To: design team
Subject: kick-off, orchard crate cart

Citrus cooperatives want a battery-electric cart that carries picked fruit out of the lanes while a picker walks in sight of it and commands it by radio. Their own mechanics will keep the fleet running with hand tools. We plan 50 carts a year.

**Load.** Eight filled Euro crates, 600 x 400 x 220 mm and 25 kg each: 200 kg. Nobody should lift a crate over anything higher than 1.2 m.

**Lanes.** The tightest are 2.1 m clear. The cart may be 1.75 m wide and 1.9 m long at most, however its wheels stand. It must turn round inside a 2.1 m circle and move sideways up to a tree.

**Ground.** Soft soil, prunings and irrigation ridges. Keep 250 mm free under the frame, even on rough ground. Laden, it must take 40 mm ridges within its own travel.

**Pace and slopes.** At least 4.5 km/h on the level. It climbs 5° all day and 15° on short ramps, laden, and must hold on 15° with the power off. One charge should give 6 km laden on soft, level ground. The growers' chargers are 48 V.

**Handling.** At most 230 kg empty, for the tail lift that moves it between farms. If it fails in a row, two people must be able to push it out.

**Safety.** Emergency stops to ISO 13850 in reach of someone beside it. If the radio link is lost, it starts to stop within 1 s. Between the bed and anything that moves beneath it, keep the 25 mm finger gap of ISO 13854.

**Weather.** It lives outdoors in rain, dust and mud, and gets hosed down.

We are a small metalworking shop for farm machinery. At this volume we can't make moulds for plastics or die casting, and two fitters build each cart.

**Design reasoning**

**Turning round in 2.1 m**

The circle decides the layout. With car-type steering, a 1.32 m wheelbase and 40° of lock, the turning radius is 1.32 / tan 40° = 1.57 m, so the circle is over 3 m. Skid steering turns in place, but tears up soft soil and can't go sideways. I therefore steer every wheel through ±100° from straight ahead, with hard stops at ±105°.

I take 182 kg for the empty cart, so 382 kg or 3,750 N laden, and a rolling resistance of a tenth of the weight. A 5° climb needs 3,750 x (0.087 + 0.1) = 700 N, or 99 N m at a 142 mm tyre radius. A 350 W hub motor gives 20 N m continuously and 45 at peak. Four wheels would need about 23 N m each, even with the cart 32 kg lighter. Six need 16.6, so it gets six. A 15° ramp takes about 32 N m each, which is peak duty.

The front pair stands 470 mm apart ahead of the bed, the side pair 1,264 mm apart, and the rear pair 830 mm apart under the bed. As it turns, the farthest point from the cart's middle is a front axle end: 819 + 113 = 932 mm, a circle of 1.86 m. Before the wheels swing round, the front tyres reach 819 + 142 = 961 mm, or 1.92 m.

**Six wheels on uneven ground**

Rigid legs would leave wheels hanging, so each leg is sprung. A single 140 mm arm would tip the steering axis by 25° at full droop. Two equal links, 130 mm apart, keep it at its angle. They swing from 25° down to 13.5° up: 59 + 33 = 92 mm of travel.

The damper lies on the diagonal, 191 mm long with the links level. Its lever is 140 x 130 / 191 = 95 mm, so the spring sees 0.68 of the wheel's movement. Springs of 19 N/mm at front and side, and 33 at the rear, are squeezed by 40 mm with the links level and then carry about 3,860 N. The sprung weight laden is 382 less six legs of 16 kg, or 2,800 N. At 66 N/mm for all six wheels, the cart rides about 15 mm above that level, with 48 mm of bump left. The last 15 mm are in the rubbers.

The links are 20 mm plates of 6061. Their plastic bushes turn on alloy steel sleeves, which M10 screws clamp in folded 4 mm steel channels. For the leg's structure I take three times the standing load over a ridge, about 2.5 kN at a rear tyre, and a skid at 0.8 of the standing load.

**Steering head and wheel**

Turning a standing rear tyre takes about 0.8 x 830 N x 0.05 m = 33 N m. A 200 W servo with a 40:1 gearbox and an 18:54 gear pair gives 60 N m, and 120 at peak, at 150°/s. At peak the teeth push sideways with 120 / 0.054 / cos 20° = 2.4 kN. That is hard on a gearbox shaft, so a yoke holds a ball bearing over the pinion. A magnetic ring on the large gear reads the true angle, whatever the backlash.

The steering shaft runs in two 32006 taper roller bearings in an aluminium column between two plates. It is hollow: the motor's 12 mm plug passes through its 13 mm bore, so the cable runs inside, out of the prunings. From its seal in the bore to its clip beyond the gear the cable has 0.57 m free, which full lock twists by 100 / 0.57 = 175° a metre.

I prefer a hub motor to a chain because it leaves no chain outside for grass to jam. The axle drops out of open slots in the fork, and the rim splits in two for tyre work.

**Frame, bed and the 25 mm gap**

The chassis is two levels of 40 x 2 mm square tube, 150 mm apart, so the legs' brackets pull on both. The battery, contactors and controller sit between them in a closed aluminium tub. The bed measures 1,000 x 1,290 mm outside and takes crates two abreast, two long and two high.

Its feet stand under two cross bars of 30 x 2 mm tube. Three times the load of crates and bed is 6.8 kN, and the rear bar, nearer the bed's middle, takes two thirds of it. Its feet stand 316 mm from its middle, so a load spread evenly makes 2,280 N x (316 - 250) mm = 150 N m, or 81 MPa. The railing brings part of the load to the bars' ends, which bends them more. If all of it came there, 2,280 N x 169 mm = 385 N m would give 385 N m / 1,860 mm³ = 207 MPa, within the 235 of S235. With only the front four crates aboard, the front bar takes five sixths of their weight and a third of the bed's, which makes 2.8 kN when tripled. Its feet stand 220 mm from its middle, so 1,380 N x 265 mm = 366 N m would give 197 MPa. Walls of 1.5 mm would see 263 and 250 MPa, so every cross bar has 2 mm. Crates pushed 70 mm to one side could raise the 207 to 233 MPa, and a 4 mm vent hole weakens each bar's middle, so strength over ridges isn't shown: the railing's share must be worked out, or the walls thickened. The bed still needs a load test, also with the crates pushed to one side. Over the rear heads there are no cross bars, only runners 15 mm high. At full bump a head's roof reaches 589 mm and the runners start at 625.

**Making 50 a year**

Tube is sawn and welded. Plate and sheet are laser cut and folded, with corners that one brake can reach. The 300 heads a year justify drilling jigs and hobbed gears, but no moulds. Columns and sleeves are turned, rims are spun, and the nylon fairlead in each head is printed. The steering shaft starts as a forged blank of 42CrMo4, since a stem turned from bar with an 88 mm flange is mostly chips. Motors, dampers, tyres, bearings, battery and switchgear are bought.

**Power, cables and stopping**

A 48 V, 30 Ah pack feeds a main fuse, an isolator, two contactors and one fuse for each leg. One plugged cable runs to each head, and its driver serves both motors. The legs' fuses are changed from outside the tub.

Two stop buttons on the rear railing, two on the railing's front corners and the radio's own stop relays open both channels of a safety relay. That cuts the motors and sets all six spring brakes. They hold 6 x 50 / 0.142 = 2,110 N, while a laden 15° slope pulls with 970 N. A thumb button beside the hoop releases them for pushing, only while it is held. Each front stop is wired in series with the rear one on its side, by a cable tied along the top rail. No hoop guards it, so a branch may press it, but that only stops the cart.

**Building and mending it**

Chassis, bed and forks are welded and coated first. Each head is built on the bench: bearings and shaft, gear motor, gears, wiring, fork, wheel, cover. The finished leg then joins the chassis by two M10 screws and one plug. The tub goes in next and the bed follows on eight screws. The battery goes in last, through a bolted hatch in the bed's floor.

**Check against the brief**

- Payload: met standing; eight crates fit, 200 kg. Over ridges the bed's bars are still to be worked out and load tested.
- Lift height: met; the rail stands at 1.06 m with the cart empty, under 1.2.
- Width: met; 1.49 m straight, 1.55 m at the worst steering angle, of 1.75 allowed. Length: met; 1.70 m of 1.9.
- Turning circle: met, 1.92 m of 2.1 with the swing of the wheels. Sideways travel: met, as 90° lies within the range.
- Ground clearance: met; 320 mm at the side brackets with links level, 287 at full bump, over the 250 asked.
- Ridges of 40 mm: met by travel, 48 mm laden. A hard stop may press the front legs into their rubbers; to be tested.
- Speed: met; 100 rpm gives 5.4 km/h, over 4.5.
- Slopes: 5° met within the motors' rating, but a charge lasts for only about 50 minutes of climbing at full speed (if "all day" means longer, which the growers must say, it needs a larger pack); 15° met for short ramps only. Holding on 15°: met.
- Range: about 8 km if 60 % of 1.44 kWh reaches the ground; to be tested.
- 48 V: the pack's nominal voltage fits. The chargers' end voltage and plugs must still be checked against its LiFePO4 cells and M23 socket.
- Mass: not shown. The budget is 182 kg, but the finished pieces may add up to about 210 kg, only 9 % below 230, and the cart would then ride at most 5 mm lower. The pieces' masses are to be added up and the cart weighed.
- Pushing: to be tested. Laden on soft ground it takes 375 N plus the motors' drag, and the wheels must stand along the row. If they stand across it, a lever from the cart's kit, not in the model yet, turns each fork. It is a steel flat of 35 x 12 mm that slides over the tyre, where 18 mm are free, into the 38 mm windows of both fork legs; a cross pin stops it short of the cable. Held 0.4 m from the steering axis, it takes 33 / 0.4 = 83 N at a laden rear tyre, and 165 N if the gears add as much again. Their drag is to be measured. With a flat pack, a charger or spare pack must feed the brake release. With a dead converter nothing can, so the brakes need a hand release or a 24 V inlet.
- Stops: met; a button stands at each corner, so nobody beside the bed is more than 0.7 m along from one. With the rear ones alone, someone at the bed's front corner would be 1.4 m away. Conformity to ISO 13850 is to be tested. Radio loss: met by the receiver's setting of 0.5 s.
- Finger gap: met; at full bump, with the bed unloaded, it is 35.8 mm over a rear head's roof, 34.4 mm slantwise from its cap, and 32.8 mm slantwise from a front head's roof to the bed's front bar. If all of the standing load came to the rear bar's ends, they would sink by 760 x 169² x (2 x 169 + 3 x 632) / (6 x 210,000 x 27,900) = 1.4 mm, or 4.1 mm at three times the load, which leaves 5 mm for warped welds. Posts 10 mm shorter would leave 0.8 mm for sag and welds together.
- Hosing: seals and vent are chosen for it; to be tested.
- Hand tools: met for wheels, legs and pack, which are screwed and plugged; pressed bushes and bearing cups are to be tried. Two fitters' hours: to be timed.

Some weak spots stay open. Nothing senses an obstacle, so the operator must watch. The transmitter drives the cart only while a key is held, so that letting go stops it. Steering has no brake, so after a stop only the gears' friction holds the angle. Empty, the legs have only about 12 mm of droop left. Changing the pack means unloading crates and undoing 28 screws. The growers must say whether the first and last of these will do, and trials whether the steering needs brakes and the legs more droop.

The worst is a kerb at full speed. The laden cart carries 422 J. If tyre and leg give 90 mm, one front wheel takes 9.4 kN. At the lower bearing, 219 mm above the axle, that is 800 MPa in the shaft, which is why its skin is hardened. The fork's four bars see about 380 MPa from their own bending, above the 355 of their steel, so the fork bends first. Before release it needs stronger bars or a lower top speed. A sideways blow is harder still on links and brackets. I have not shown that they survive it, so the controller holds sideways travel to 1.5 km/h, which leaves 33 J. A blow at that speed is still to be tested.

design.py (build123d, millimetres) builds the pieces and their assembly, and ends with product, the parts list, where each made piece names the folder of its shop programs. Its other words: bodies: what moves as one, the first standing still; joins: how the copies of a body hold; joints: a tree, each at 0 in the pose drawn; stops: copies that meet at the end of a range; loops: pins that close a linkage; couples: gears, screws, belts and cables; rolls: how it runs on the floor; springs: their two ends; cables: drawn only; order: each copy with the way it comes from, and how far; show: about six seconds of the product at work; along: threaded on before the wire is fixed; carries: the load of its use; yearly: how many are made in a year; spec: the ratings, loads, sizes and flows of such a product; drives: what moves each axis; tools: tool points with their payload; unit: two parts of one bought reducer or screw. Part 1 of 4:

FILE: design.py
"""Orchard transport cart: a railed bed on six sprung legs, each with its own steering head and hub motor."""
import math
from collections import namedtuple

from build123d import *


# ---- Bed and crates
BED_W, BED_H, BED_Z = 1000, 400, 610
BED_L = 1290  # two crate lengths
RAIL, RAIL_R = 30, 3
BAR_WALL, RAIL_WALL, RUNNER_H = 2, 1.2, 15  # the runners are flat, to leave a finger's room over the heads
END_BAYS, SIDE_BAYS = 5, 6
END_PITCH, SIDE_PITCH = (BED_W - RAIL) / END_BAYS, (BED_L - RAIL) / SIDE_BAYS
STATIONS = [(k - SIDE_BAYS / 2) * SIDE_PITCH for k in range(SIDE_BAYS + 1)]
BAR_YS = [STATIONS[k] for k in (0, 1, 3, 4, 6)]  # no cross bar lies over the rear heads
HATCH_Y = STATIONS[2]  # this bar and its runners are bolted, so that lid and battery come out through the bed
RUNNER_XS, EDGE_X = (-340, -110, 110, 340), (BED_W - RAIL) / 2  # two runners under each row of crates
HATCH_PLAY, HATCH_ACCESS, LEDGE_L, LEDGE_T, PLUG_HEAD = 1, 12, 32, 10, 4
HATCH_RUNNER_L, HATCH_SCREW_Y = SIDE_PITCH - RAIL - HATCH_PLAY, SIDE_PITCH - (RAIL + LEDGE_L) / 2
VENT = 4  # lets the air out of a tube while it is welded, and water later
PAD_W, PAD_L, PAD_R, PAD_BOLTS, FOOT_T, PAD_T = 50, 100, 6, 76, 6, 10  # the bed's four bolted feet
STOP_PLATE, STOP_PLATE_T, STOP_Z, STOP_X = 68, 6, 890, 1.5 * END_PITCH  # stop buttons on the rear railing
STATION_H, BUTTON_PITCH = 106, 42  # under each, in reach of a thumb on the hoop, a button holds the brakes off while it is pressed
STOP_HOLES = [(-20, -27), (20, 27)]
PANEL_X, CHARGE_Z, RECEIVER_Z, AERIAL_L = END_PITCH / 2, 760, 935, 100  # isolator, charging socket and receiver, on its two middle uprights
BOX_HALF, ENTRY_L, ENTRY_OUT, ISOLATOR_POLES = 21, 12, 18, 16  # their cases and cable entries
HOOP_D, HOOP_WALL, HOOP_BEND, HOOP_OUT, HOOP_Z = 22, 1.5, 55, 120, 810  # guards them, and is the handle for pushing
STOP_CABLE, POWER_CABLE, TIE_ZS, TIE_W, TIE_T = 8, 12, (650, 740), 4.8, 1.3  # their cables, tied to the uprights
HANGER_Y, HANGER_W, HANGER_T, HANGER_DROP = 420, 20, 2, 28  # and hung under the inner runners
CRATE_W, CRATE_L, CRATE_H, CRATE_FOOT = 400, 600, 220, 8  # Euro footprint 600 x 400
CRATE_RIB, CRATE_WALL, MESH, MESH_PITCH = 10, 3, 9, 15.5
MESH_Z, MESH_RIB, CRATE_RIB_ROWS = 102, 3, (-2.5, 1.5)
CRATE_XS, CRATE_Y = (-155, 260), -310

# ---- Legs. In a leg's frame the steering axis is z, the floor is z = 0 and the chassis lies toward +y.
FRONT_X, FRONT_Y, FRONT_STEER = 235, -785, -68
SIDE_X, SIDE_Y, SIDE_STEER, SIDE_HEADING, SIDE_LEAN = 632, -215, -6, 60, 7
REAR_X, REAR_Y, REAR_STEER = 415, 535, 59
STEER_RANGE, STEER_STOP = 100, 105  # the controller's limit and the hard stop

# ---- Wheel; u runs along the axle, outward
TYRE_R, TYRE_W, TREAD, TREAD_BLOCKS = 142, 130, 5, 40
BEAD_R, RIM_R, RIM_W, RIM_T, RIM_BEND = 63.5, 71, 108, 2, 4  # 5 inch rim
RIM_PILOT, RIM_PCD = 44.4, 62
RIM_STUD, RIM_STUD_L, RIM_STUD_ANGLES = 5, 12, range(0, 360, 90)  # they keep the halves together when the wheel is off its motor
DISH_R, STEP_R, STEP_H, VALVE_R, VALVE_HOLE = 38, 45, 10, 53, 8
HUB_R, HUB_FACE, HUB_BACK, HUB_NOSE = 58, 22, -62, 44  # geared hub motor
SUN, PLANET, PLANET_STEP, ANNULUS = 24, 40, 16, 80  # pitch diameters in the hub
HUB_RATIO = PLANET / SUN * ANNULUS / PLANET_STEP
HUB_BEARING_US, ROTOR_BEARING_US = (-68, 28), (-26, -20)  # two 6003 and two 6803
AXLE, AXLE_FLATS, AXLE_END = 14, 10, 113  # M14 x 1.5 with 10 mm flats

# ---- Fork
FORK_IN, FORK_T, FORK_W, FORK_BAR = 80, 12, 68, 15
CROWN_TOP, CROWN_T = 322, 12
BRIDGE_UP, BRIDGE_DOWN, SLOT = 22, 15, 10.4
GUSSET_R, GUSSET_LAND, GUSSET_T = 20, 3, 6  # they round the inside corners between the crown and each bar
GUARD_T, GUARD_W, GUARD_DEEP, GUARD_L, GUARD_Z = 2, 60, 22, 154, 245  # over the cable on the inner leg
GUARD_WINDOW, GUARD_WINDOW_AT = (36, 56), -30  # fingers reach the wheel's plug through it
PLUG_D, PLUG_L, WHEEL_CABLE = 12, 50, 7  # the hub motor's plug, which passes through the steering shaft, and its cable
CLIP_BAND, CLIP_WALL, CLIP_FOOT, CLIP_SCREW = 12, 2.3, 1.8, {PLUG_D: 13.5, WHEEL_CABLE: 12}  # P-clips for M5, and how far the screw stands from the axis
PLUG_ASIDE = -3  # so that its clip's screw passes between the fork's bars
PLUG_CLIP_AT, CROWN_NOTCH = 10, 14  # the clip sits on the plug's upper half; the cable climbs onto the crown through the notch

# ---- Steering head
BOX_W, BOX_FRONT, BOX_BACK, BOX_Z, BOX_H, BOX_T, BOX_BEND = 230, 65, 110, 348, 191, 2, 8
ROOF_SLOPE, ROOF_EAVE = 5, 3
PLACARD_W, PLACARD_H, PLACARD_T, PLACARD_Z = 220, 172, 1.5, 453
CAP_BORE, CAP_H, CAP_D, CAP_T, CAP_BEND, CAP_PCD = 84, 12, 122, 1.5, 3, 109
CAP_ANGLES = (30, 150, 270)
CAP_STUD, CAP_STUD_L = 4, 10  # flush under the roof, so that nothing sweeps the cable when the cover slides on
FOAM_T, SPACER_T, SPACER_D, TAPE_W = 3, 2, 8, 10  # foam seals are squeezed by a third, down to the spacers' height
SPACER_GRIP = SPACER_D - 0.8  # the gaskets' holes keep the spacers captive
COVER_SCREW_YS = (-20, 85)
PLATE_T, RECESS, WALL_T, GEAR_PLATE_Z = 15, 3, 3, 490
COVER_PLAY = 0.3  # a side; the screws close it
PLATE_BACK, BASE_X, BASE_FRONT = BOX_BACK - WALL_T, BOX_W / 2 - BOX_T - COVER_PLAY, BOX_FRONT - BOX_T
POCKET_X, POCKET_Y, POCKET_W, POCKET_L, POCKET_DEEP, POCKET_R = 72, 22, 44, 130, 11, 8
RELIEF_X, RELIEF_HALF, RELIEF_DEEP = 38, 32, 2  # lets the gear motor drop off its pilot and slide out sideways
COLUMN_D, COLUMN_BORE, COLUMN_PCD, COLUMN_PLAY = 80, 50, 68, 0.05
WAIST_D, COLLAR = 64, 25  # the column is slim between its two tapped collars
COLUMN_Z = BOX_Z + PLATE_T - RECESS
COLUMN_H = GEAR_PLATE_Z + RECESS - COLUMN_Z
LOWER_ANGLES, UPPER_ANGLES = range(0, 360, 60), range(45, 360, 90)
DOWEL_TIGHT, DOWEL_PLAY = 0.02, 0.02  # of the reamed holes in which a dowel stays, and which come off it
COLUMN_DOWEL, COLUMN_DOWEL_L, COLUMN_DOWEL_IN, COLUMN_DOWEL_ANGLE = 5, 16, 10, 90  # clocks both plates on the column
TAPER_BORE, TAPER_OD, TAPER_T, TAPER_CUP = 30, 55, 17, 13  # taper roller bearing 32006
CUP_SEAT, LOWER_SEAT, UPPER_SEAT = 54.96, 18, 21  # the cups' seats, P7 in aluminium, and their depths
SEAL_D, SEAL_OD, SEAL_W, SEAL_HOLE, SEAL_TIGHT = 35, 52, 7, 46, 0.25  # pressed in from below, against a shoulder
FLANGE_D, FLANGE_T = 88, 12
FLANGE_PCD, FORK_DOWEL, FORK_DOWEL_L, FORK_DOWEL_ANGLES = 70, 8, 20, (60, 180)  # the fork goes on one way only
DOWEL_SLOT_L = 9  # the crown's second dowel lies in a slot that points at the first, so their distance may scatter
FLANGE_ANGLES = range(30, 360, 60)
SHAFT_BORE, GEAR_SEAT, CLIP_GROOVE, CLIP_SLOT, CLIP_T, SHAFT_TIP = 13, 25, 23.9, 1.3, 1.2, 4
SHAFT_WAIST, SLEEVE_D, SLEEVE_L, SLEEVE_AT = 29.5, 14, 16, 26  # the shaft between its bearings; the rubber sleeve that seals its bore round the cable
CABLE_SLOT, CABLE_SLOT_H, FUNNEL = 8, 9, 16  # the cable's way from the top of the crown into the bore
LOWER_JOURNAL, UPPER_JOURNAL = 29.995, 29.985  # h5 and g6: with its nut off, the shaft slides out of both cones
RELIEF_D, RELIEF_W, LOCKNUT_D, LOCKNUT_H = 27.6, 4, 45, 10.7  # M30 x 1.5
MODULE, GEAR_TEETH, PINION_TEETH, BACKLASH = 2, 54, 18, 0.12
CENTRES = MODULE * (GEAR_TEETH + PINION_TEETH) / 2
GEAR_Z, GEAR_W, GEAR_RELIEF_D, GEAR_RELIEF, RING_BORE, RING_D, RING_H = 508, 16, 80, 5, 84, 96, 6
GEAR_HOLE, GEAR_HOLE_R, STOP_PIN, STOP_PIN_HOLE, STOP_PIN_L, STOP_R, STOP_GROOVE, STOP_DEEP = 20, 28, 6, 5.98, 24, 45.5, 6.6, 5.5
GEAR_KEY_W, GEAR_KEY_H, GEAR_KEY_L, GEAR_KEY_FLOOR, GEAR_KEY_TO = 8, 7, 20, 8.5, 15.8  # DIN 6885
PINION_Z, PINION_L, PINION_W, PINION_HUB, PINION_BORE, PINION_WASHER = 495, 30, 18, 26, 14, 2
YOKE_BORE, YOKE_OD, YOKE_BEARING_W, YOKE_JOURNAL, YOKE_SEAT = 25, 37, 7, 25.01, 37.01  # ball bearing 6805 over the pinion: k5 inside, floating in H7 outside
PINION_COLLAR_D, PINION_COLLAR = 28, 1  # the shoulder of its inner ring, and the end washer that clamps it
YOKE_W, YOKE_L, YOKE_END, YOKE_GAP, YOKE_T, YOKE_R = 45, 88, 24, 60, 8, 6  # the yoke that carries it stands astride the pinion
YOKE_SCREWS, YOKE_DOWELS, YOKE_DOWEL_IN = [(4, -37), (4, 37)], [(-7.5, -36), (-7.5, 36)], 8  # from the pinion's axis
PINION_KEY, PINION_KEY_L, PINION_KEY_FLOOR, PINION_KEY_TO = 5, 25, 4, 9.3  # DIN 6885
MOTOR_SQUARE, MOTOR_PILOT, MOTOR_PCD, GEARBOX_L, MOTOR_L, MOTOR_HOLE = 60, 50, 70, 52, 73, 30  # 60 mm servo face
GEAR_PLATE_HALF, LOBE_X, LOBE_Y, MOTOR_CBORE, MOTOR_CBORE_DEEP = 54, 107, 35, 10, 5.5
NUT_ROOM, MOTOR_SLOT, CABLE_CLIP_Y = 56, 18, 30  # in the gear plate: for the locknut's socket, the gearbox's shaft, and the wheel cable's clip
FAIRLEAD_X, FAIRLEAD_Z, FAIRLEAD_SLOPE, FAIRLEAD_L = -36, 539.7, 12, 30  # a slit tube leads the wheel's cable between the roof's edge and the encoder ring
FAIRLEAD_BORE, FAIRLEAD_WALL, FAIRLEAD_SLIT = WHEEL_CABLE + 1, 1.5, WHEEL_CABLE - 1  # the cable snaps in, and is free to twist
FAIRLEAD_Y, FAIRLEAD_FOOT, FAIRLEAD_T, FAIRLEAD_OFF, FAIRLEAD_LIP = -36, 20, 5, 4, 2  # its arm stands off the gear, and a lip clocks it on the gear plate
READER_Y, READER_SCREWS, READER_T, STANDOFF = 65, 28, 8, 20
DRIVER_W, DRIVER_H, DRIVER_T, DRIVER_Z, DRIVER_HOLES = 150, 97, 31, 423, (138, 60)
DRIVER_PLUG_X, DRIVER_PLUG_Z, DRIVER_PLUG, SERVO_LEAD_Z = 66, 36, 10, 401  # its keyed plugs, and where the steering motor's lead begins
SOCKET_X, SOCKET_D, PLUG_END = 93, 23, 58
LOWER_CONE_Z = COLUMN_Z + LOWER_SEAT - TAPER_T
UPPER_CONE_Z = COLUMN_Z + COLUMN_H - UPPER_SEAT + TAPER_T
HUB_Z, CLIP_LEVEL = GEAR_Z + GEAR_RELIEF, GEAR_Z + GEAR_W + RING_H
YOKE_BEARING_Z = PINION_Z + PINION_L + PINION_COLLAR
YOKE_H, PINION_H = YOKE_BEARING_Z + YOKE_T - GEAR_PLATE_Z - PLATE_T, PINION_L + PINION_COLLAR + YOKE_BEARING_W

# ---- Suspension
PIVOT, PIVOT_OFF, FRONT_OFF, PIVOT_Z, PIVOT_RISE = 14, 30, 70, 375, 130
PIVOT_PLAY, PIVOT_HOLE, PIN_L = 0.06, 10.2, 120  # an M10 screw clamps each sleeve between the bracket's cheeks, and the bushes turn on the sleeve
LINK_L, LINK_PLAY, LINK_T, LINK_RAIL, LINK_BAR, LINK_GAP, LINK_R = 140, 1, 20, 16, 24, 17, 12
LINK_TAPER, LINK_ROOT, LINK_NOSE, LINK_WEB = 34, 73, 24, 20  # from the damper's eye: where the spring's window narrows and ends; its width there; the bar behind it
BUSH_OD, BUSH_L, BUSH_FLANGE, BUSH_T = 16, 12, 22, 1
BRACKET_W, BRACKET_T, BRACKET_LIP, BRACKET_R, BRACKET_BOLTS = 100, 4, 16, 10, 70
CHEEK_PLAY, CHEEK_LEAD = 0.6, 1  # a sleeve slips in past the cheeks' chamfers, and its screw draws them onto it
PIVOT_L = BRACKET_W - 2 * BRACKET_T - CHEEK_PLAY
LINK_W = PIVOT_L - 2 * BUSH_T - LINK_PLAY
BRACKET_WINDOW, CHEEK_RIB, CHEEK_EAR = (52, 100), 22, 26  # a bracket's back is open, and its cheeks are cut away between the pivots
HEAD_BRACKET_Z, END_BRACKET_Z, SIDE_BRACKET_Z = (345, 523), (340, 525), (320, 525)  # from and to
BOLT_ZS = (BOX_Z + PLATE_T / 2, GEAR_PLATE_Z + PLATE_T / 2)
DROOP, BUMP = -25, 13.5  # 92 of travel; at full bump 35 is left for a finger between the legs and the bed
OUTER_Y = BOX_BACK + PIVOT_OFF
INNER_Y = OUTER_Y + LINK_L
SHOCK_L, SHOCK_LONG, SHOCK_SHORT = (math.sqrt(LINK_L**2 + PIVOT_RISE**2 - 2 * LINK_L * PIVOT_RISE * math.sin(math.radians(a))) for a in (0, DROOP, BUMP))
SHOCK_D, SHOCK_SEAT, SHOCK_PILOT, SHOCK_DOME, PISTON, PISTON_SPARE, ROD_D, ROD_GUIDE = 32, 32, 4, 26, 8, 2, 10, 18
EYE_D, EYE_W = 24, 16  # 28.8 across corners: the seat ring's thread, 30.4 inside, passes over it
BUMPER_D, BUMPER_L = 30, 28  # it takes the last 15 of the wheel's travel, before the piston can bottom
Coil = namedtuple("Coil", "outside wire coils")
SPRINGS = {"Spring": Coil(48, 6, 9), "Rear spring": Coil(50, 7, 9)}  # 19 and 33 N/mm, as the rear pair carries half of the load
SPRING_FITTED, SPRING_FREE = 127, 167  # laden, the cart stands 15 higher than drawn, with 33 of bump to the rubbers and 48 in all; empty, 47 higher

# ---- Chassis and tub
BEAM, BEAM_WALL, BEAM_R = 40, 2, 4
BEAM_ZS, CHASSIS_TOP = (355, 505), 525
FRAME_X, REAR_BEAM_L, SIDE_FACE = 270, 950, 350
FRONT_BEAM_Y, REAR_BEAM_Y = FRONT_Y + INNER_Y + FRONT_OFF + BEAM / 2, REAR_Y - INNER_Y - PIVOT_OFF - BEAM / 2
POSTS = [(-220, FRONT_BEAM_Y), (220, FRONT_BEAM_Y), (-316, REAR_BEAM_Y), (316, REAR_BEAM_Y)]
POST_H = BED_Z - FOOT_T - PAD_T - CHASSIS_TOP
SIDE_SIN, SIDE_COS = math.sin(math.radians(SIDE_HEADING)), math.cos(math.radians(SIDE_HEADING))
BRACE_Y = SIDE_Y + (SIDE_FACE + BEAM / 2) / SIDE_COS + (FRAME_X + BEAM / 2 - SIDE_X) * SIDE_SIN / SIDE_COS
BRACE_L = (REAR_BEAM_Y - BEAM / 2 - BRACE_Y) / SIDE_SIN
TUB_W, TUB_L, TUB_H, TUB_T, TUB_BEND, TUB_LIP, TUB_Y = 464, 490, 192, 2, 2, 22, -95
TUB_WING, TUB_BOLT_Y, RIVET_HEAD, RIVET_HOLE = FRAME_X + 18, 200, 1.5, 9
TUB_Z = CHASSIS_TOP + RIVET_HEAD + TUB_T - TUB_H
LID_W, LID_L, GASKET_W = TUB_W + 2 * TUB_LIP, TUB_L + 2 * TUB_LIP, 20
LID_END_XS, LID_SIDE_YS = (-195, -65, 65, 195), (-210, -70, 70, 210)
LID_SIDE_HOLES = [(s * (TUB_W + TUB_LIP) / 2, y) for s in (-1, 1) for y in LID_SIDE_YS]
LID_HOLES = LID_SIDE_HOLES + [(x, s * (TUB_L + TUB_LIP) / 2) for s in (-1, 1) for x in LID_END_XS]
PANEL_PLAY = 0.4  # round what is screwed into a laser-cut hole
BREATHER, BREATHER_X, BREATHER_Z = 12, 50, 38
GLAND_HOLE, PORT_Z, GLAND_YS = 20 + PANEL_PLAY, 95, (-185, 125, 205)  # from the tub's floor and middle
REAR_GLANDS = {"to isolator": (-150, 70), "from isolator": (-150, 120), "left stop": (-195, 120), "chopper": (150, 70), "charge": (150, 120), "receiver": (195, 70), "right stop": (195, 120)}  # x, z
FUSE_W, FUSE_H, FUSE_DEEP, FUSE_FLANGE, FUSE_HOLES, FUSE_COVER = 130, 64, 47, (166, 80), (152, 60), 24  # the fuse block reaches through the rear wall, and opens from outside
LATCH_W, LATCH_BARB, LATCH_AT, FUSE_COLLAR = 24, 0.6, 3, 8  # the cover's thumb latches catch two barbs on the block's collar
FUSE_STUD_XS = (-45, 0, 45)  # for the feed of control and charging, minus, and the switched plus
CHOPPER_W, CHOPPER_H, CHOPPER_DEEP, CHOPPER_HOLES = 200, 50, 75, 224  # on the upper rear beam, in the open air
BATTERY_W, BATTERY_L, BATTERY_H, BATTERY_Y = 380, 200, 140, -104
HANDLE_X, HANDLE_L, HANDLE_H, HANDLE_W, HANDLE_T = 165, 140, 42, 22, 12
MAIN_PLUG_W, MAIN_PLUG_L, MAIN_PLUG_H, MAIN_POLES = 54, 60, 26, 28
STRAP_X, STRAP_W, STRAP_T, STRAP_FOOT = 120, 30, 2, 26
CUSHION_L, CUSHION_T, BATTERY_PLAY, CHOCK_PLAY = 130, 6, 4, 5.5  # foam pads, squeezed to the play: the straps grip, the chocks only guide
CHOCK_FOOT, CHOCK_H = 20, STRAP_W + 2 * STRAP_T
STRAP_HALF = BATTERY_L / 2 + BATTERY_PLAY + STRAP_T
STRAP_HOLE_Y = STRAP_HALF + 15
GEAR_FEET = 4  # thickness of the feet of the switchgear
SWITCHGEAR = {"Main fuse-1": (-160, 62, 110), "Contactor-1": (-54, 90, 68), "Contactor-2": (54, 90, 68), "Safety relay-1": (162, 80, 104), "Converter-1": (-165, 160, 88),
              "Precharge resistor-1": (10, 150, 48)}  # x, y, screws apart
BOARD_W, BOARD_L, BOARD_T, BOARD_HOLES, BOARD_AT, BOARD_STAND = 100, 70, 1.6, (90, 60), (125, 180), 8
BOARD_PLUGS = {"supply": (-41, -14), "coil 1": (-41, 12), "coil 2": (-22, 27), "bus": (0, -27), "receiver": (41, -6), "safety": (6, 27), "precharge": (22, -27)}
PRECHARGE_PITCH = 3  # Micro-Fit 3.0

# ---- Metric threads: pitch, clearance hole, and the hole of a self-clinching nut
PITCH = {3: 0.5, 4: 0.7, 5: 0.8, 6: 1, 8: 1.25}
CLEAR = {3: 3.4, 4: 4.5, 5: 5.5, 6: 6.6, 8: 9}
WIDE = {5: 5.8, 6: 7, 8: 10}  # ISO 273 coarse, where bent or welded pieces meet
CLINCH_HOLE = {3: 4.2, 4: 5.4, 5: 6.4, 6: 8.7}
TAP_DEPTH = {3: 8, 5: 11, 6: 16, 8: 21}
LEAD = 0.5  # lead-in chamfers
EDGE_BREAK = 0.4  # on cut edges that a hand meets, where the piece is too large to tumble
TIGHT = 0.04  # interference of bushes and plugs
ON_FLOOR = (Align.CENTER, Align.CENTER, Align.MIN)
HANGING = (Align.CENTER, Align.CENTER, Align.MAX)


def polar(radius, angles, centre=(0, 0)):
    return [(centre[0] + radius * math.cos(math.radians(a)), centre[1] + radius * math.sin(math.radians(a))) for a in angles]


def grid(dx, dy):
    return [(sx * dx / 2, sy * dy / 2) for sx in (-1, 1) for sy in (-1, 1)]


def facing(origin, normal):
    return Location(Plane(origin=origin, z_dir=normal))


MOTOR_SCREWS = polar(MOTOR_PCD / 2, UPPER_ANGLES, (CENTRES, 0))
CAP_SCREWS = polar(CAP_PCD / 2, CAP_ANGLES)
READER_HOLES = [(-READER_SCREWS / 2, READER_Y), (READER_SCREWS / 2, READER_Y)]
COVER_SCREWS = [((0, -1), (0, -1, 0))] + [((s, y), (s, 0, 0)) for s in (-1, 1) for y in COVER_SCREW_YS]
SWITCHGEAR_HOLES = [(x + s * apart / 2, y) for x, y, apart in SWITCHGEAR.values() for s in (-1, 1)]
STRAP_HOLES = [(x, BATTERY_Y + y) for x, y in grid(2 * STRAP_X, 2 * STRAP_HOLE_Y)]
BOARD_POSTS = [(BOARD_AT[0] + x, BOARD_AT[1] + y) for x, y in grid(*BOARD_HOLES)]
COLUMN_DOWEL_AT = polar(COLUMN_PCD / 2, [COLUMN_DOWEL_ANGLE])[0]
FORK_DOWELS = polar(FLANGE_PCD / 2, FORK_DOWEL_ANGLES)
CABLE_CLIP_SCREW = (-GEAR_PLATE_HALF, CABLE_CLIP_Y + CLIP_SCREW[WHEEL_CABLE], PLATE_T / 2)
FAIRLEAD_SCREW = (-GEAR_PLATE_HALF, FAIRLEAD_Y, PLATE_T / 2)
FAIRLEAD = Pos(FAIRLEAD_X, 0, FAIRLEAD_Z - GEAR_PLATE_Z) * Rot(0, -90 - FAIRLEAD_SLOPE, 0)  # its tube, from the gear plate
FUSE_SCREWS = [(x, PORT_Z + z) for x, z in grid(*FUSE_HOLES)]


def cover_screws(half_width, front, z):
    """Point and outward direction of the five screws round the foot of a cover."""
    return [((s * half_width, y if s else -front, z), way) for (s, y), way in COVER_SCREWS]


def turned(outline):
    """A solid of revolution about z from (radius, z) corners."""
    with BuildPart() as part:
        with BuildSketch(Plane.XZ):
            Polygon(*outline, align=None)
        revolve(axis=Axis.Z)
    return part.part


def ring(outside, bore, z0, z1):
    return turned([(bore / 2, z0), (outside / 2, z0), (outside / 2, z1), (bore / 2, z1)])


def drill_depth(d):
    return TAP_DEPTH[d] + 3 * PITCH[d]


def blind_thread(d):
    """What drill and tap take out below a face."""
    core, deep = (d - PITCH[d]) / 2, drill_depth(d)
    return turned([(0, 0), (d / 2, 0), (d / 2, -TAP_DEPTH[d]), (core, -TAP_DEPTH[d]), (core, -deep), (0, -deep - 0.6 * core)])


def dowel_hole(d, inside):
    """What drill and reamer take out below a face, for a dowel that goes so far in."""
    r, deep = d / 2, inside + 2
    return turned([(0, 0), (r, 0), (r, -deep), (0, -deep - 0.6 * r)])


def strip(middle, thickness, bend):
    """The section of a bent sheet from the corners of its middle line."""
    with BuildSketch() as section:
        with BuildLine():
            FilletPolyline(*middle, radius=bend + thickness / 2)
        trace(line_width=thickness)
    return section.sketch


def plate(width, length, radius, thickness, holes=()):
    """A flat rectangle with holes (x, y, diameter)."""
    with BuildPart() as part:
        with BuildSketch():
            RectangleRounded(width, length, radius)
            for x, y, d in holes:
                with Locations((x, y)):
                    Circle(d / 2, mode=Mode.SUBTRACT)
        extrude(amount=thickness)
    return part.part


# ================= Bed and chassis
Tube = namedtuple("Tube", "width height wall radius length start end holes")  # length on the axis; mitres; holes (x, face's z sign, diameter)
BAR_TUBE, RAIL_TUBE, FLAT_TUBE, BEAM_TUBE = (RAIL, RAIL, BAR_WALL, RAIL_R), (RAIL, RAIL, RAIL_WALL, RAIL_R), (RAIL, RUNNER_H, RAIL_WALL, RAIL_R), (BEAM, BEAM, BEAM_WALL, BEAM_R)
HATCH_BAR_L = BED_W - 2 * (RAIL + HATCH_PLAY + PLUG_HEAD)
TUBES = {
    "Bed side": Tube(*RAIL_TUBE, BED_L - RAIL, 45, -45, [(SIDE_PITCH / 2, -1, VENT)]),
    "Bed end": Tube(*RAIL_TUBE, BED_W - RAIL, 45, -45, []),
    "Bed bar": Tube(*BAR_TUBE, BED_W, 0, 0, [(0, -1, VENT)]),
    "Runner": Tube(*FLAT_TUBE, SIDE_PITCH - RAIL, 0, 0, [(0, -1, VENT)]),
    "Long runner": Tube(*FLAT_TUBE, 2 * SIDE_PITCH - RAIL, 0, 0, [(SIDE_PITCH / 2, -1, VENT)]),
    "Hatch bar": Tube(*BAR_TUBE, HATCH_BAR_L, 0, 0, [(0, -1, VENT)]),
    "Hatch runner": Tube(*FLAT_TUBE, HATCH_RUNNER_L, 0, 0, [(HATCH_SCREW_Y - (RAIL + HATCH_RUNNER_L) / 2, *hole) for hole in ((-1, WIDE[6]), (1, HATCH_ACCESS))]),
    "Upright": Tube(*RAIL_TUBE, BED_H - 2 * RAIL, 0, 0, [(RAIL + 2 * VENT - BED_H / 2, -1, VENT)]),
    "Front beam": Tube(*BEAM_TUBE, 2 * FRAME_X, 45, -45, [(0, -1, VENT)]),
    "Rear beam": Tube(*BEAM_TUBE, REAR_BEAM_L, 0, 0, [(s * CHOPPER_HOLES / 2, -1, RIVET_HOLE) for s in (-1, 1)]),  # in the lower one the holes are drains
    "Lower side beam": Tube(*BEAM_TUBE, REAR_BEAM_Y - BEAM / 2 - FRONT_BEAM_Y, 45, 0, []),
    "Upper side beam": Tube(*BEAM_TUBE, REAR_BEAM_Y - BEAM / 2 - FRONT_BEAM_Y, 45, 0,
                            [(TUB_Y + s * TUB_BOLT_Y - (REAR_BEAM_Y - BEAM / 2 + FRONT_BEAM_Y) / 2, face, RIVET_HOLE) for s in (-1, 1) for face in (-1, 1)]),
    "Brace": Tube(*BEAM_TUBE, BRACE_L, SIDE_HEADING, SIDE_HEADING - 90, [(0, face, VENT) for face in (-1, 1)]),
    "Post": Tube(*BEAM_TUBE, POST_H, 0, 0, [(0, -1, VENT)]),
}


def sawn(name):
    """A length of square or flat tube along x."""
    tube = TUBES[name]
    with BuildPart() as part:
        with BuildSketch(Plane.YZ):
            RectangleRounded(tube.width, tube.height, tube.radius)
            RectangleRounded(tube.width - 2 * tube.wall, tube.height - 2 * tube.wall, tube.radius - tube.wall, mode=Mode.SUBTRACT)
        extrude(amount=tube.length / 2 + tube.width, both=True)
        for side, mitre in ((-1, tube.start), (1, tube.end)):
            split(bisect_by=Plane(origin=(side * tube.length / 2, 0, 0), z_dir=(-side, side * math.tan(math.radians(mitre)), 0)))
        for x, face, d in tube.holes:
            with Locations((x, 0, face * tube.height / 2)):
                Cylinder(d / 2, 3 * tube.wall, mode=Mode.SUBTRACT)
    return part.part


def make_bed_side():
    return sawn("Bed side")


def make_bed_end():
    return sawn("Bed end")


def make_bed_bar():
    return sawn("Bed bar")


def make_runner():
    return sawn("Runner")


def make_long_runner():
    return sawn("Long runner")


def make_hatch_bar():
    return sawn("Hatch bar")


def make_hatch_runner():
    return sawn("Hatch runner")


def make_upright():
    return sawn("Upright")


def make_front_beam():
    return sawn("Front beam")


def make_rear_beam():
    return sawn("Rear beam")


def make_lower_side_beam():
    return sawn("Lower side beam")


def make_upper_side_beam():
    return sawn("Upper side beam")


def make_brace():
    return sawn("Brace")


def make_post():
    return sawn("Post")


def make_bed_foot():
    return plate(PAD_W, PAD_L, PAD_R, FOOT_T, [(0, s * PAD_BOLTS / 2, WIDE[8]) for s in (-1, 1)])


def make_post_pad():
    return plate(PAD_W, PAD_L, PAD_R, PAD_T, [(0, s * PAD_BOLTS / 2, 8) for s in (-1, 1)])


def make_ledge():
    return plate(LEDGE_L, RAIL, RAIL_R, LEDGE_T, [(0, 0, 6)])


def make_stop_plate():
    return plate(STOP_PLATE, STOP_PLATE, PAD_R, STOP_PLATE_T, [(x, y, 4) for x, y in STOP_HOLES])


def make_hoop():
    with BuildPart() as part:
        with BuildLine():
            FilletPolyline((-EDGE_X, 0), (-EDGE_X, HOOP_OUT), (EDGE_X, HOOP_OUT), (EDGE_X, 0), radius=HOOP_BEND)
        with BuildSketch(Plane.XZ):
            with Locations((-EDGE_X, 0)):
                Circle(HOOP_D / 2)
                Circle(HOOP_D / 2 - HOOP_WALL, mode=Mode.SUBTRACT)
        sweep()
    return part.part


def make_cable_hanger():
    x, top = (RAIL + HANGER_T) / 2, HANGER_T + HANGER_DROP + RUNNER_H - 2 * RAIL_R
    section = strip([(-x, top), (-x, HANGER_T / 2), (x, HANGER_T / 2), (x, top)], HANGER_T, HANGER_T)
    with BuildPart() as part:
        with BuildSketch(Plane.XZ):
            add(section)
        extrude(amount=HANGER_W / 2, both=True)
    return part.part


def leaning(z):
    """An inner pivot of a side leg: its height, and how far it stands off the brace."""
    lean = math.radians(SIDE_LEAN)
    return TYRE_R + (z - TYRE_R) * math.cos(lean) - INNER_Y * math.sin(lean), SIDE_FACE - INNER_Y * math.cos(lean) - (z - TYRE_R) * math.sin(lean)


PIVOT_ZS = (PIVOT_Z, PIVOT_Z + PIVOT_RISE)
Bracket = namedtuple("Bracket", "span deep pivots bolts")  # heights over the floor; pivots (height, distance from the back)
BRACKETS = {
    "Head bracket": Bracket(HEAD_BRACKET_Z, PIVOT_OFF + BRACKET_LIP, [(z, PIVOT_OFF) for z in PIVOT_ZS], [(s * BRACKET_BOLTS / 2, z) for s in (-1, 1) for z in BOLT_ZS]),
    "End bracket": Bracket(END_BRACKET_Z, PIVOT_OFF + BRACKET_LIP, [(z, PIVOT_OFF) for z in PIVOT_ZS], []),
    "Front bracket": Bracket(END_BRACKET_Z, FRONT_OFF + BRACKET_LIP, [(z, FRONT_OFF) for z in PIVOT_ZS], []),
    "Side bracket": Bracket(SIDE_BRACKET_Z, PIVOT_OFF + 2 * BRACKET_LIP, [leaning(z) for z in PIVOT_ZS], []),
}


def bracket_window():
    with BuildSketch() as window:
        with Locations((0, sum(BOLT_ZS) / 2 - PIVOT_Z)):
            RectangleRounded(*BRACKET_WINDOW, BRACKET_R)
    return window.sketch


def cheek_notch(name):
    """What is cut out of a cheek between its pivots; x is measured from the bracket's back."""
    (low, _), (high, _) = BRACKETS[name].pivots
    with BuildSketch() as notch:
        with Locations((CHEEK_RIB, (low + high) / 2 - PIVOT_Z)):
            RectangleRounded(BRACKETS[name].deep, high - low - 2 * CHEEK_EAR, BRACKET_R, align=(Align.MIN, Align.CENTER))
    return notch.sketch


def channel(name):
    """A bent channel that carries two pivots; y is measured from the height of the lower pivots."""
    bracket, half, window, notch = BRACKETS[name], (BRACKET_W - BRACKET_T) / 2, bracket_window(), cheek_notch(name)
    low, high = (z - PIVOT_Z for z in bracket.span)
    section = strip([(-half, bracket.deep), (-half, BRACKET_T / 2), (half, BRACKET_T / 2), (half, bracket.deep)], BRACKET_T, BRACKET_T)
    with BuildPart() as part:
        with BuildSketch(Plane.XZ.offset(-high)):
            add(section)
        extrude(amount=high - low)
        fillet(part.edges().filter_by(Axis.X).group_by(Axis.Z)[-1], BRACKET_R)
        extrude(window, amount=BRACKET_T, mode=Mode.SUBTRACT)
        with BuildSketch(Plane.ZY):
            add(notch)
        extrude(amount=BRACKET_W, both=True, mode=Mode.SUBTRACT)
        with BuildSketch(Plane.XZ.offset(-high)):  # lead-in for the sleeves
            with Locations(*[(s * (BRACKET_W / 2 - BRACKET_T), bracket.deep) for s in (-1, 1)]):
                RegularPolygon(CHEEK_LEAD, 4)
        extrude(amount=high - low, mode=Mode.SUBTRACT)
        with Locations(*[facing((0, z - PIVOT_Z, off), (1, 0, 0)) for z, off in bracket.pivots]):
            Cylinder(PIVOT_HOLE / 2, BRACKET_W, mode=Mode.SUBTRACT)
        for x, z in bracket.bolts:
            with Locations((x, z - PIVOT_Z)):
                Cylinder(CLEAR[8] / 2, 2 * BRACKET_T, mode=Mode.SUBTRACT)
    return part.part


def make_head_bracket():
    return channel("Head bracket")


def make_front_bracket():
    return channel("Front bracket")


def make_end_bracket():
    return channel("End bracket")


def make_side_bracket():
    return channel("Side bracket")


# ================= Tub
TRAY_FLOOR_HOLES = [(*p, CLINCH_HOLE[4]) for p in SWITCHGEAR_HOLES] + [(*p, CLINCH_HOLE[6]) for p in STRAP_HOLES] + [(*p, CLINCH_HOLE[3]) for p in BOARD_POSTS]
TRAY_WING_HOLES = [(*p, CLINCH_HOLE[5]) for p in LID_SIDE_HOLES] + [(*p, WIDE[6]) for p in grid(2 * FRAME_X, 2 * TUB_BOLT_Y)]
WALL_W, WALL_H = TUB_W - 2 * TUB_T - 0.6, TUB_H - TUB_T  # the seams are welded tight, and the rim's four corners filled and dressed flat; beads aren't drawn


def tray_section():
    x, low, high = (TUB_W - TUB_T) / 2, TUB_T / 2, TUB_H - TUB_T / 2
    return strip([(-TUB_WING, high), (-x, high), (-x, low), (x, low), (x, high), (TUB_WING, high)], TUB_T, TUB_BEND)


def make_tray():
    section, low, high = tray_section(), TUB_T / 2, TUB_H - TUB_T / 2
    with BuildPart() as rim:  # rounds the wings' corners and breaks their upper edges
        with BuildSketch():
            RectangleRounded(2 * TUB_WING, LID_L, PAD_R)
        extrude(amount=TUB_H)
        chamfer(rim.edges().group_by(Axis.Z)[-1], EDGE_BREAK)
    with BuildPart() as part:
        with BuildSketch(Plane.XZ):
            add(section)
        extrude(amount=LID_L / 2, both=True)
        chamfer(part.faces().filter_by(Plane.XZ).edges(), EDGE_BREAK)
        add(rim.part, mode=Mode.INTERSECT)
        for z, holes in ((low, TRAY_FLOOR_HOLES), (high, TRAY_WING_HOLES)):
            for hx, hy, d in holes:
                with Locations((hx, hy, z)):
                    Cylinder(d / 2, TUB_T, mode=Mode.SUBTRACT)
        with Locations(*[facing((0, y, PORT_Z), (1, 0, 0)) for y in GLAND_YS]):
            Cylinder(GLAND_HOLE / 2, TUB_W, mode=Mode.SUBTRACT)
    return part.part


def end_wall():
    """An end of the tub, lying on its inner face; its lip stands up at +y."""
    section = strip([(0, TUB_T / 2), (WALL_H - TUB_T / 2, TUB_T / 2), (WALL_H - TUB_T / 2, TUB_T + TUB_LIP)], TUB_T, TUB_BEND)
    with BuildPart() as part:
        with BuildSketch(Plane.YZ):
            add(section)
        extrude(amount=WALL_W / 2, both=True)
        fillet(part.edges().filter_by(Axis.Z).group_by(Axis.Y)[0], TUB_BEND)
        with Locations(*[facing((x, WALL_H, TUB_T + TUB_LIP / 2), (0, 1, 0)) for x in LID_END_XS]):
            Cylinder(CLINCH_HOLE[5] / 2, 2 * TUB_T, mode=Mode.SUBTRACT)
    return part.part


def breather_port():
    with BuildSketch() as port:
        with Locations((BREATHER_X, BREATHER_Z - TUB_T)):
            Circle((BREATHER + PANEL_PLAY) / 2)
    return port.sketch


def make_front_wall():
    wall, port = end_wall(), breather_port()
    with BuildPart() as part:
        add(wall)
        extrude(port, amount=TUB_T, mode=Mode.SUBTRACT)
    return part.part


def rear_ports():
    """The openings of the glands and of the fuse block."""
    with BuildSketch() as ports:
        with Locations(*[(-x, z - TUB_T) for x, z in REAR_GLANDS.values()]):
            Circle(GLAND_HOLE / 2)
        with Locations((0, PORT_Z - TUB_T)):
            RectangleRounded(FUSE_W + PANEL_PLAY, FUSE_H + PANEL_PLAY, PAD_R)
    return ports.sketch


def make_rear_wall():
    wall, ports = end_wall(), rear_ports()
    with BuildPart() as part:
        add(wall)
        extrude(ports, amount=TUB_T, mode=Mode.SUBTRACT)
        with Locations(*[(x, z - TUB_T) for x, z in FUSE_SCREWS]):
            Hole(CLINCH_HOLE[4] / 2)
    return part.part


def make_lid():
    return plate(LID_W, LID_L, PAD_R, TUB_T, [(*p, WIDE[5]) for p in LID_HOLES])


def make_gasket():
    with BuildPart() as part:
        with BuildSketch():
            RectangleRounded(LID_W, LID_L, PAD_R)
            RectangleRounded(LID_W - 2 * GASKET_W, LID_L - 2 * GASKET_W, PAD_R, mode=Mode.SUBTRACT)
            with Locations(*LID_HOLES):
                Circle(SPACER_GRIP / 2, mode=Mode.SUBTRACT)
        extrude(amount=FOAM_T)
    return part.part


STRAP_H = BATTERY_H + BATTERY_PLAY + STRAP_T


def make_battery_strap():
    y, low, high = STRAP_HALF - STRAP_T / 2, STRAP_T / 2, STRAP_H - STRAP_T / 2
    section = strip([(-STRAP_HALF - STRAP_FOOT, low), (-y, low), (-y, high), (y, high), (y, low), (STRAP_HALF + STRAP_FOOT, low)], STRAP_T, STRAP_T)
    with BuildPart() as part:
        with BuildSketch(Plane.YZ):
            add(section)
        extrude(amount=STRAP_W / 2, both=True)
        corners = part.edges().filter_by(Axis.Z).group_by(Axis.Y)
        fillet(corners[0] + corners[-1], PAD_R)
        with Locations((0, -STRAP_HOLE_Y), (0, STRAP_HOLE_Y)):
            Hole(WIDE[6] / 2)
    return part.part


def make_battery_chock():
    section = strip([(CHOCK_FOOT, STRAP_T / 2), (STRAP_T / 2, STRAP_T / 2), (STRAP_T / 2, CHOCK_H)], STRAP_T, STRAP_T)
    with BuildPart() as part:
        with BuildSketch(Plane.XZ):
            add(section)
        extrude(amount=CUSHION_L / 2, both=True)
    return part.part


def make_battery_pad():
    return plate(STRAP_W, CUSHION_L, 3, CUSHION_T)


def make_controller_board():
    return plate(BOARD_W, BOARD_L, 3, BOARD_T, [(*p, 3.2) for p in grid(*BOARD_HOLES)])


# ================= Suspension
def make_link():
    """The damper's eye lies in the fork at -y. Its spring passes through the window there, whose rails thicken toward their roots; the other end is closed."""
    eye, half, far = -LINK_L / 2, LINK_W / 2 - LINK_RAIL, (LINK_L - LINK_BAR) / 2
    side = [(half, eye + LINK_BAR / 2), (half, eye + LINK_TAPER), (LINK_NOSE / 2, eye + LINK_ROOT)]
    with BuildSketch() as window:
        Polygon(*side, *[(-x, y) for x, y in reversed(side)], align=None)
        for corners, radius in zip(window.vertices().group_by(Axis.Y), (LINK_R / 2, 3 * LINK_R, LINK_R)):
            fillet(window.vertices().filter_by_position(Axis.Y, corners[0].Y - 0.1, corners[0].Y + 0.1), radius)
    with BuildPart() as part:
        with BuildSketch(Plane.XY.offset(-LINK_T / 2)):
            RectangleRounded(LINK_W, LINK_L + LINK_BAR, 2)
            add(window.sketch, mode=Mode.SUBTRACT)
            with Locations((0, far)):
                RectangleRounded(2 * half, far - eye - LINK_ROOT - LINK_WEB, LINK_R, align=(Align.CENTER, Align.MAX), mode=Mode.SUBTRACT)
            with Locations((0, eye)):
                Rectangle(LINK_GAP, 2 * LINK_BAR, mode=Mode.SUBTRACT)
        extrude(amount=LINK_T)
        with Locations(*[facing((0, s * LINK_L / 2, 0), (1, 0, 0)) for s in (-1, 1)]):
            Cylinder(BUSH_OD / 2, LINK_W, mode=Mode.SUBTRACT)
        mouth = turned([(0, 0), (BUSH_OD / 2 + LEAD, 0), (0, -BUSH_OD / 2 - LEAD)])
        with Locations(*[facing((x, y, 0), (x, 0, 0)) for x, y in grid(LINK_W, LINK_L)]):
            add(mouth, mode=Mode.SUBTRACT)
    return part.part


def coil_room(name):
    """The room that the coils take; the ends are closed and ground."""
    coil = SPRINGS[name]
    return ring(coil.outside, coil.outside - 2 * coil.wire, 0, SPRING_FITTED)


def make_spring():
    return coil_room("Spring")


def make_rear_spring():
    return coil_room("Rear spring")


def shock_half(outline):
    """Half of a damper along z, with its eye at the origin."""
    body = turned(outline)
    with BuildPart() as part:
        add(body)
        Cylinder(EYE_D / 2, EYE_W, rotation=(0, 90, 0))
        Cylinder(PIVOT / 2 + 0.02, LINK_GAP, rotation=(0, 90, 0), mode=Mode.SUBTRACT)
    return part.part


def make_damper_rod():
    top, pilot, r = SHOCK_SHORT - SHOCK_DOME - PISTON_SPARE, SHOCK_SEAT + SHOCK_PILOT, ROD_D / 2
    return shock_half([(0, 9), (7, 9), (7, 20), (14, SHOCK_SEAT - 5), (25, SHOCK_SEAT - 3), (25, SHOCK_SEAT), (17, SHOCK_SEAT), (17, pilot), (r, pilot),
                       (r, top - PISTON), (12.97, top - PISTON), (12.97, top), (0, top)])


def make_damper_body():
    floor, r = SHOCK_SHORT - SHOCK_LONG - SHOCK_DOME - PISTON_SPARE - PISTON, ROD_D / 2 + 0.03
    end = floor - ROD_GUIDE
    return shock_half([(0, -9), (0, -SHOCK_DOME), (13, -SHOCK_DOME), (13, floor), (r, floor), (r, end), (SHOCK_D / 2 - 2, end), (SHOCK_D / 2, end + 2), (SHOCK_D / 2, -22), (7, -19), (7, -9)])


def make_bump_rubber():
    r, waist = BUMPER_D / 2, BUMPER_D / 2 - 3
    return turned([(ROD_D / 2, 0), (r, 0), (r, 0.3 * BUMPER_L), (waist, 0.45 * BUMPER_L), (r - 1, 0.6 * BUMPER_L), (waist - 2, BUMPER_L), (ROD_D / 2, BUMPER_L)])


def make_preload_ring():
    with BuildPart() as part:
        Cylinder(25, 7, align=ON_FLOOR)
        Hole(SHOCK_D / 2)
        with PolarLocations(25, 6):
            Box(4, 5, 14, mode=Mode.SUBTRACT)
    return part.part


def make_bush():
    bore, r, end = PIVOT / 2 + 0.02, (BUSH_OD + TIGHT) / 2, BUSH_T - BUSH_L
    return turned([(bore, end), (r - 0.4, end), (r, end + 0.8), (r, 0), (BUSH_FLANGE / 2, 0), (BUSH_FLANGE / 2, BUSH_T), (bore, BUSH_T)])


PIVOT_R, PIVOT_EDGE = (PIVOT - PIVOT_PLAY) / 2, LEAD


def make_pivot_sleeve():
    with BuildPart() as part:
        Cylinder(PIVOT_R, PIVOT_L, align=ON_FLOOR)
        chamfer(part.edges().filter_by(GeomType.CIRCLE), PIVOT_EDGE)
        Hole(PIVOT_HOLE / 2)
    return part.part


# ================= Steering head
def make_base_plate():
    threads = {d: blind_thread(d) for d in (5, 8)}
    r, floor = COLUMN_D / 2 + COLUMN_PLAY / 2, PLATE_T - RECESS
    seats = turned([(0, 0), (SEAL_OD / 2 + LEAD, 0), (SEAL_OD / 2, LEAD), (SEAL_OD / 2, SEAL_W), (SEAL_HOLE / 2, SEAL_W), (SEAL_HOLE / 2, floor), (r, floor),
                    (r, PLATE_T - LEAD), (r + LEAD, PLATE_T), (0, PLATE_T)])
    with BuildPart() as part:
        with BuildSketch() as outline:
            with Locations((0, (PLATE_BACK - BASE_FRONT) / 2)):
                Rectangle(2 * BASE_X, PLATE_BACK + BASE_FRONT)
            fillet(outline.vertices().group_by(Axis.Y)[0], BOX_BEND + 1)
        extrude(amount=PLATE_T)
        add(seats, mode=Mode.SUBTRACT)
        with BuildSketch(Plane.XY.offset(PLATE_T)):
            with Locations((-POCKET_X, POCKET_Y), (POCKET_X, POCKET_Y)):
                RectangleRounded(POCKET_W, POCKET_L, POCKET_R)
        extrude(amount=-POCKET_DEEP, mode=Mode.SUBTRACT)
        with BuildSketch(Plane.XY.offset(PLATE_T)):
            with Locations((RELIEF_X, 0)):
                RectangleRounded(BASE_X, 2 * RELIEF_HALF, POCKET_R, align=(Align.MIN, Align.CENTER))
        extrude(amount=-RELIEF_DEEP, mode=Mode.SUBTRACT)
        with Locations(COLUMN_DOWEL_AT):
            Hole((COLUMN_DOWEL + DOWEL_PLAY) / 2)
        with Locations(*polar(COLUMN_PCD / 2, LOWER_ANGLES)):
            Hole(CLEAR[6] / 2)
        with Locations(*[facing(at, way) for at, way in cover_screws(BASE_X, BASE_FRONT, PLATE_T / 2)]):
            add(threads[5], mode=Mode.SUBTRACT)
        with Locations(*[facing((s * BRACKET_BOLTS / 2, PLATE_BACK, PLATE_T / 2), (0, 1, 0)) for s in (-1, 1)]):
            add(threads[8], mode=Mode.SUBTRACT)
    return part.part

def make_column():
    r, seat, bore, top = COLUMN_D / 2, CUP_SEAT / 2, COLUMN_BORE / 2, COLUMN_H
    thread, dowel = blind_thread(6), dowel_hole(COLUMN_DOWEL - DOWEL_TIGHT, COLUMN_DOWEL_IN)
    with BuildPart() as part:
        with BuildSketch(Plane.XZ):
            Polygon((seat + LEAD, 0), (r - LEAD, 0), (r, LEAD), (r, COLLAR), (WAIST_D / 2, COLLAR), (WAIST_D / 2, top - COLLAR), (r, top - COLLAR), (r, top - LEAD), (r - LEAD, top),
                    (seat + LEAD, top), (seat, top - LEAD), (seat, top - UPPER_SEAT), (bore, top - UPPER_SEAT), (bore, LOWER_SEAT), (seat, LOWER_SEAT), (seat, LEAD), align=None)
        revolve(axis=Axis.Z)
        with Locations(*[facing((*p, 0), (0, 0, -1)) for p in polar(COLUMN_PCD / 2, LOWER_ANGLES)], *[facing((*p, top), (0, 0, 1)) for p in polar(COLUMN_PCD / 2, UPPER_ANGLES)]):
            add(thread, mode=Mode.SUBTRACT)
        with Locations(facing((*COLUMN_DOWEL_AT, 0), (0, 0, -1)), Pos(*COLUMN_DOWEL_AT, top)):
            add(dowel, mode=Mode.SUBTRACT)
    return part.part


GEAR_PLATE_OUTLINE = [(-GEAR_PLATE_HALF, PLATE_BACK), (-GEAR_PLATE_HALF, -GEAR_PLATE_HALF), (GEAR_PLATE_HALF, -GEAR_PLATE_HALF), (LOBE_X, -LOBE_Y), (LOBE_X, LOBE_Y),
                      (GEAR_PLATE_HALF, GEAR_PLATE_HALF), (GEAR_PLATE_HALF, PLATE_BACK)]


GEAR_PLATE_PILOTS = {"column": (0, NUT_ROOM, COLUMN_D + COLUMN_PLAY), "gearbox": (CENTRES, MOTOR_HOLE, MOTOR_PILOT + COLUMN_PLAY)}  # x, hole, recess


def gear_plate_blank():
    with BuildSketch() as outline:
        Polygon(*GEAR_PLATE_OUTLINE, align=None)
        fillet(outline.vertices().filter_by_position(Axis.Y, -GEAR_PLATE_HALF, GEAR_PLATE_HALF), POCKET_R)
        for x, hole, _ in GEAR_PLATE_PILOTS.values():
            with Locations((x, 0)):
                Circle(hole / 2, mode=Mode.SUBTRACT)
        with Locations((LOBE_X, 0)):
            Rectangle(2 * (LOBE_X - CENTRES), MOTOR_SLOT, mode=Mode.SUBTRACT)
    return outline.sketch


def make_gear_plate():
    threads, outline, dowel = {d: blind_thread(d) for d in (3, 5, 8)}, gear_plate_blank(), dowel_hole(COLUMN_DOWEL - DOWEL_TIGHT, YOKE_DOWEL_IN)
    seats = [(x, turned([(0, 0), (d / 2 + LEAD, 0), (d / 2, LEAD), (d / 2, RECESS), (0, RECESS)])) for x, _, d in GEAR_PLATE_PILOTS.values()]
    with BuildPart() as part:
        extrude(outline, amount=PLATE_T, dir=(0, 0, 1))
        for x, seat in seats:
            with Locations((x, 0)):
                add(seat, mode=Mode.SUBTRACT)
        with Locations(*polar(COLUMN_PCD / 2, UPPER_ANGLES)):
            Hole(CLEAR[6] / 2)
        with Locations(COLUMN_DOWEL_AT):
            Hole((COLUMN_DOWEL + DOWEL_PLAY) / 2)
        with Locations(*[facing(at, (-1, 0, 0)) for at in (CABLE_CLIP_SCREW, FAIRLEAD_SCREW)]):
            add(threads[5], mode=Mode.SUBTRACT)
        with Locations((CENTRES, 0, PLATE_T)):
            with Locations(*YOKE_SCREWS):
                Hole(3)
            with Locations(*YOKE_DOWELS):
                add(dowel, mode=Mode.SUBTRACT)
        with Locations(*[(*p, PLATE_T) for p in MOTOR_SCREWS]):
            CounterBoreHole(CLEAR[5] / 2, MOTOR_CBORE / 2, MOTOR_CBORE_DEEP)
        with BuildSketch(Plane.XY.offset(PLATE_T)):  # the stop pin's groove
            SlotArc(CenterArc((0, 0), STOP_R, 180 - STEER_STOP, 2 * STEER_STOP), STOP_GROOVE)
        extrude(amount=-STOP_DEEP, mode=Mode.SUBTRACT)
        with Locations(*[(*p, PLATE_T) for p in READER_HOLES]):
            add(threads[3], mode=Mode.SUBTRACT)
        with Locations(*[facing((s * BRACKET_BOLTS / 2, PLATE_BACK, PLATE_T / 2), (0, 1, 0)) for s in (-1, 1)]):
            add(threads[8], mode=Mode.SUBTRACT)
    return part.part


def yoke_outline():
    side = [(YOKE_END / 2, -YOKE_L / 2), (YOKE_W / 2, -YOKE_END / 2), (YOKE_W / 2, YOKE_END / 2), (YOKE_END / 2, YOKE_L / 2)]
    with BuildSketch() as outline:
        Polygon(*side, *[(-x, -y) for x, y in side], align=None)
        fillet(outline.vertices(), YOKE_R)
    return outline.sketch


def make_pinion_yoke():
    """It takes the teeth's side load off the gearbox's shaft."""
    outline, dowel, r, under = yoke_outline(), dowel_hole(COLUMN_DOWEL + DOWEL_PLAY, COLUMN_DOWEL_L - YOKE_DOWEL_IN), YOKE_SEAT / 2, YOKE_H - YOKE_T
    seat = turned([(0, under), (r + LEAD, under), (r, under + LEAD), (r, YOKE_H), (0, YOKE_H)])
    with BuildPart() as part:
        extrude(outline, amount=YOKE_H, dir=(0, 0, 1))
        Box(YOKE_L, YOKE_GAP, under, align=ON_FLOOR, mode=Mode.SUBTRACT)
        add(seat, mode=Mode.SUBTRACT)
        with Locations(*YOKE_SCREWS):
            Hole(CLEAR[6] / 2)
        with Locations(*[facing((*p, 0), (0, 0, -1)) for p in YOKE_DOWELS]):
            add(dowel, mode=Mode.SUBTRACT)
    return part.part


def make_fairlead():
    r, half, inner = FAIRLEAD_BORE / 2, FAIRLEAD_FOOT / 2, -GEAR_PLATE_HALF - FAIRLEAD_OFF
    level = FAIRLEAD_Z - GEAR_PLATE_Z + (inner - FAIRLEAD_T / 2 - FAIRLEAD_X) * math.tan(math.radians(FAIRLEAD_SLOPE))
    bore = turned([(0, 0), (r + LEAD, 0), (r, 2 * LEAD), (r, FAIRLEAD_L - 2 * LEAD), (r + LEAD, FAIRLEAD_L), (0, FAIRLEAD_L)])
    with BuildPart() as part:
        with BuildSketch(Plane.YZ.offset(inner)):  # arm
            Polygon((FAIRLEAD_Y - half, 0), (FAIRLEAD_Y + half, 0), (r / 2, level - r), (-r, level + r / 2), (FAIRLEAD_Y - half, PLATE_T + FAIRLEAD_LIP), align=None)
        extrude(amount=-FAIRLEAD_T)
        with Locations((inner, FAIRLEAD_Y, 0)):  # foot and lip
            Box(FAIRLEAD_OFF, FAIRLEAD_FOOT, PLATE_T, align=(Align.MIN, Align.CENTER, Align.MIN))
            with Locations((0, 0, PLATE_T)):
                Box(FAIRLEAD_OFF + FAIRLEAD_LIP, FAIRLEAD_FOOT, FAIRLEAD_LIP, align=(Align.MIN, Align.CENTER, Align.MIN))
        with Locations(facing(FAIRLEAD_SCREW, (-1, 0, 0))):
            Cylinder(WIDE[5] / 2, FAIRLEAD_OFF + FAIRLEAD_T, align=ON_FLOOR, mode=Mode.SUBTRACT)
        with Locations(FAIRLEAD):
            Cylinder(r + FAIRLEAD_WALL, FAIRLEAD_L, align=ON_FLOOR)
            add(bore, mode=Mode.SUBTRACT)
            Box(FAIRLEAD_SLIT, FAIRLEAD_BORE, FAIRLEAD_L, align=(Align.CENTER, Align.MIN, Align.MIN), mode=Mode.SUBTRACT)
    return part.part


def roof_height(y):
    """The roof's underside over the cover's foot."""
    return BOX_H + (y + BOX_FRONT) * math.tan(math.radians(ROOF_SLOPE))


BACK_W, BACK_H = BOX_W - 2 * (BOX_T + SPACER_T), round(roof_height(BOX_BACK - WALL_T / 2) - SPACER_T, 1)  # its edge presses into the cover's foam tape
ROOF_FRONT, ROOF_BACK = BOX_FRONT, BOX_BACK + ROOF_EAVE


def make_back_panel():
    middle = BOX_Z + BACK_H / 2
    holes = [(x, z - middle, CLEAR[8]) for x, z in BRACKETS["Head bracket"].bolts] + [(x, DRIVER_Z + z - middle, CLEAR[4]) for x, z in grid(*DRIVER_HOLES)]
    return plate(BACK_W, BACK_H, 1, WALL_T, holes + [(SOCKET_X, DRIVER_Z - middle, SOCKET_D + PANEL_PLAY)])


SIDE_START = BOX_T + BOX_BEND - BOX_FRONT  # where the cover's flat sides begin


def make_cover():
    x, front = (BOX_W - BOX_T) / 2, BOX_T / 2 - BOX_FRONT
    section = strip([(-x, BOX_BACK), (-x, front), (x, front), (x, BOX_BACK)], BOX_T, BOX_BEND)
    with BuildPart() as part:
        with BuildSketch():
            add(section)
        extrude(amount=BOX_H)
        with BuildSketch(Plane.YZ.offset(-x), Plane.YZ.offset(x)):  # the sides rise with the roof
            Polygon((SIDE_START, BOX_H), (BOX_BACK, BOX_H), (BOX_BACK, roof_height(BOX_BACK)), (SIDE_START, roof_height(SIDE_START)), align=None)
        extrude(amount=BOX_T / 2, both=True)
        with Locations(*[facing(at, way) for at, way in cover_screws(BOX_W / 2, BOX_FRONT, PLATE_T / 2)]):
            Cylinder(WIDE[5] / 2, 3 * BOX_T, mode=Mode.SUBTRACT)
    return part.part
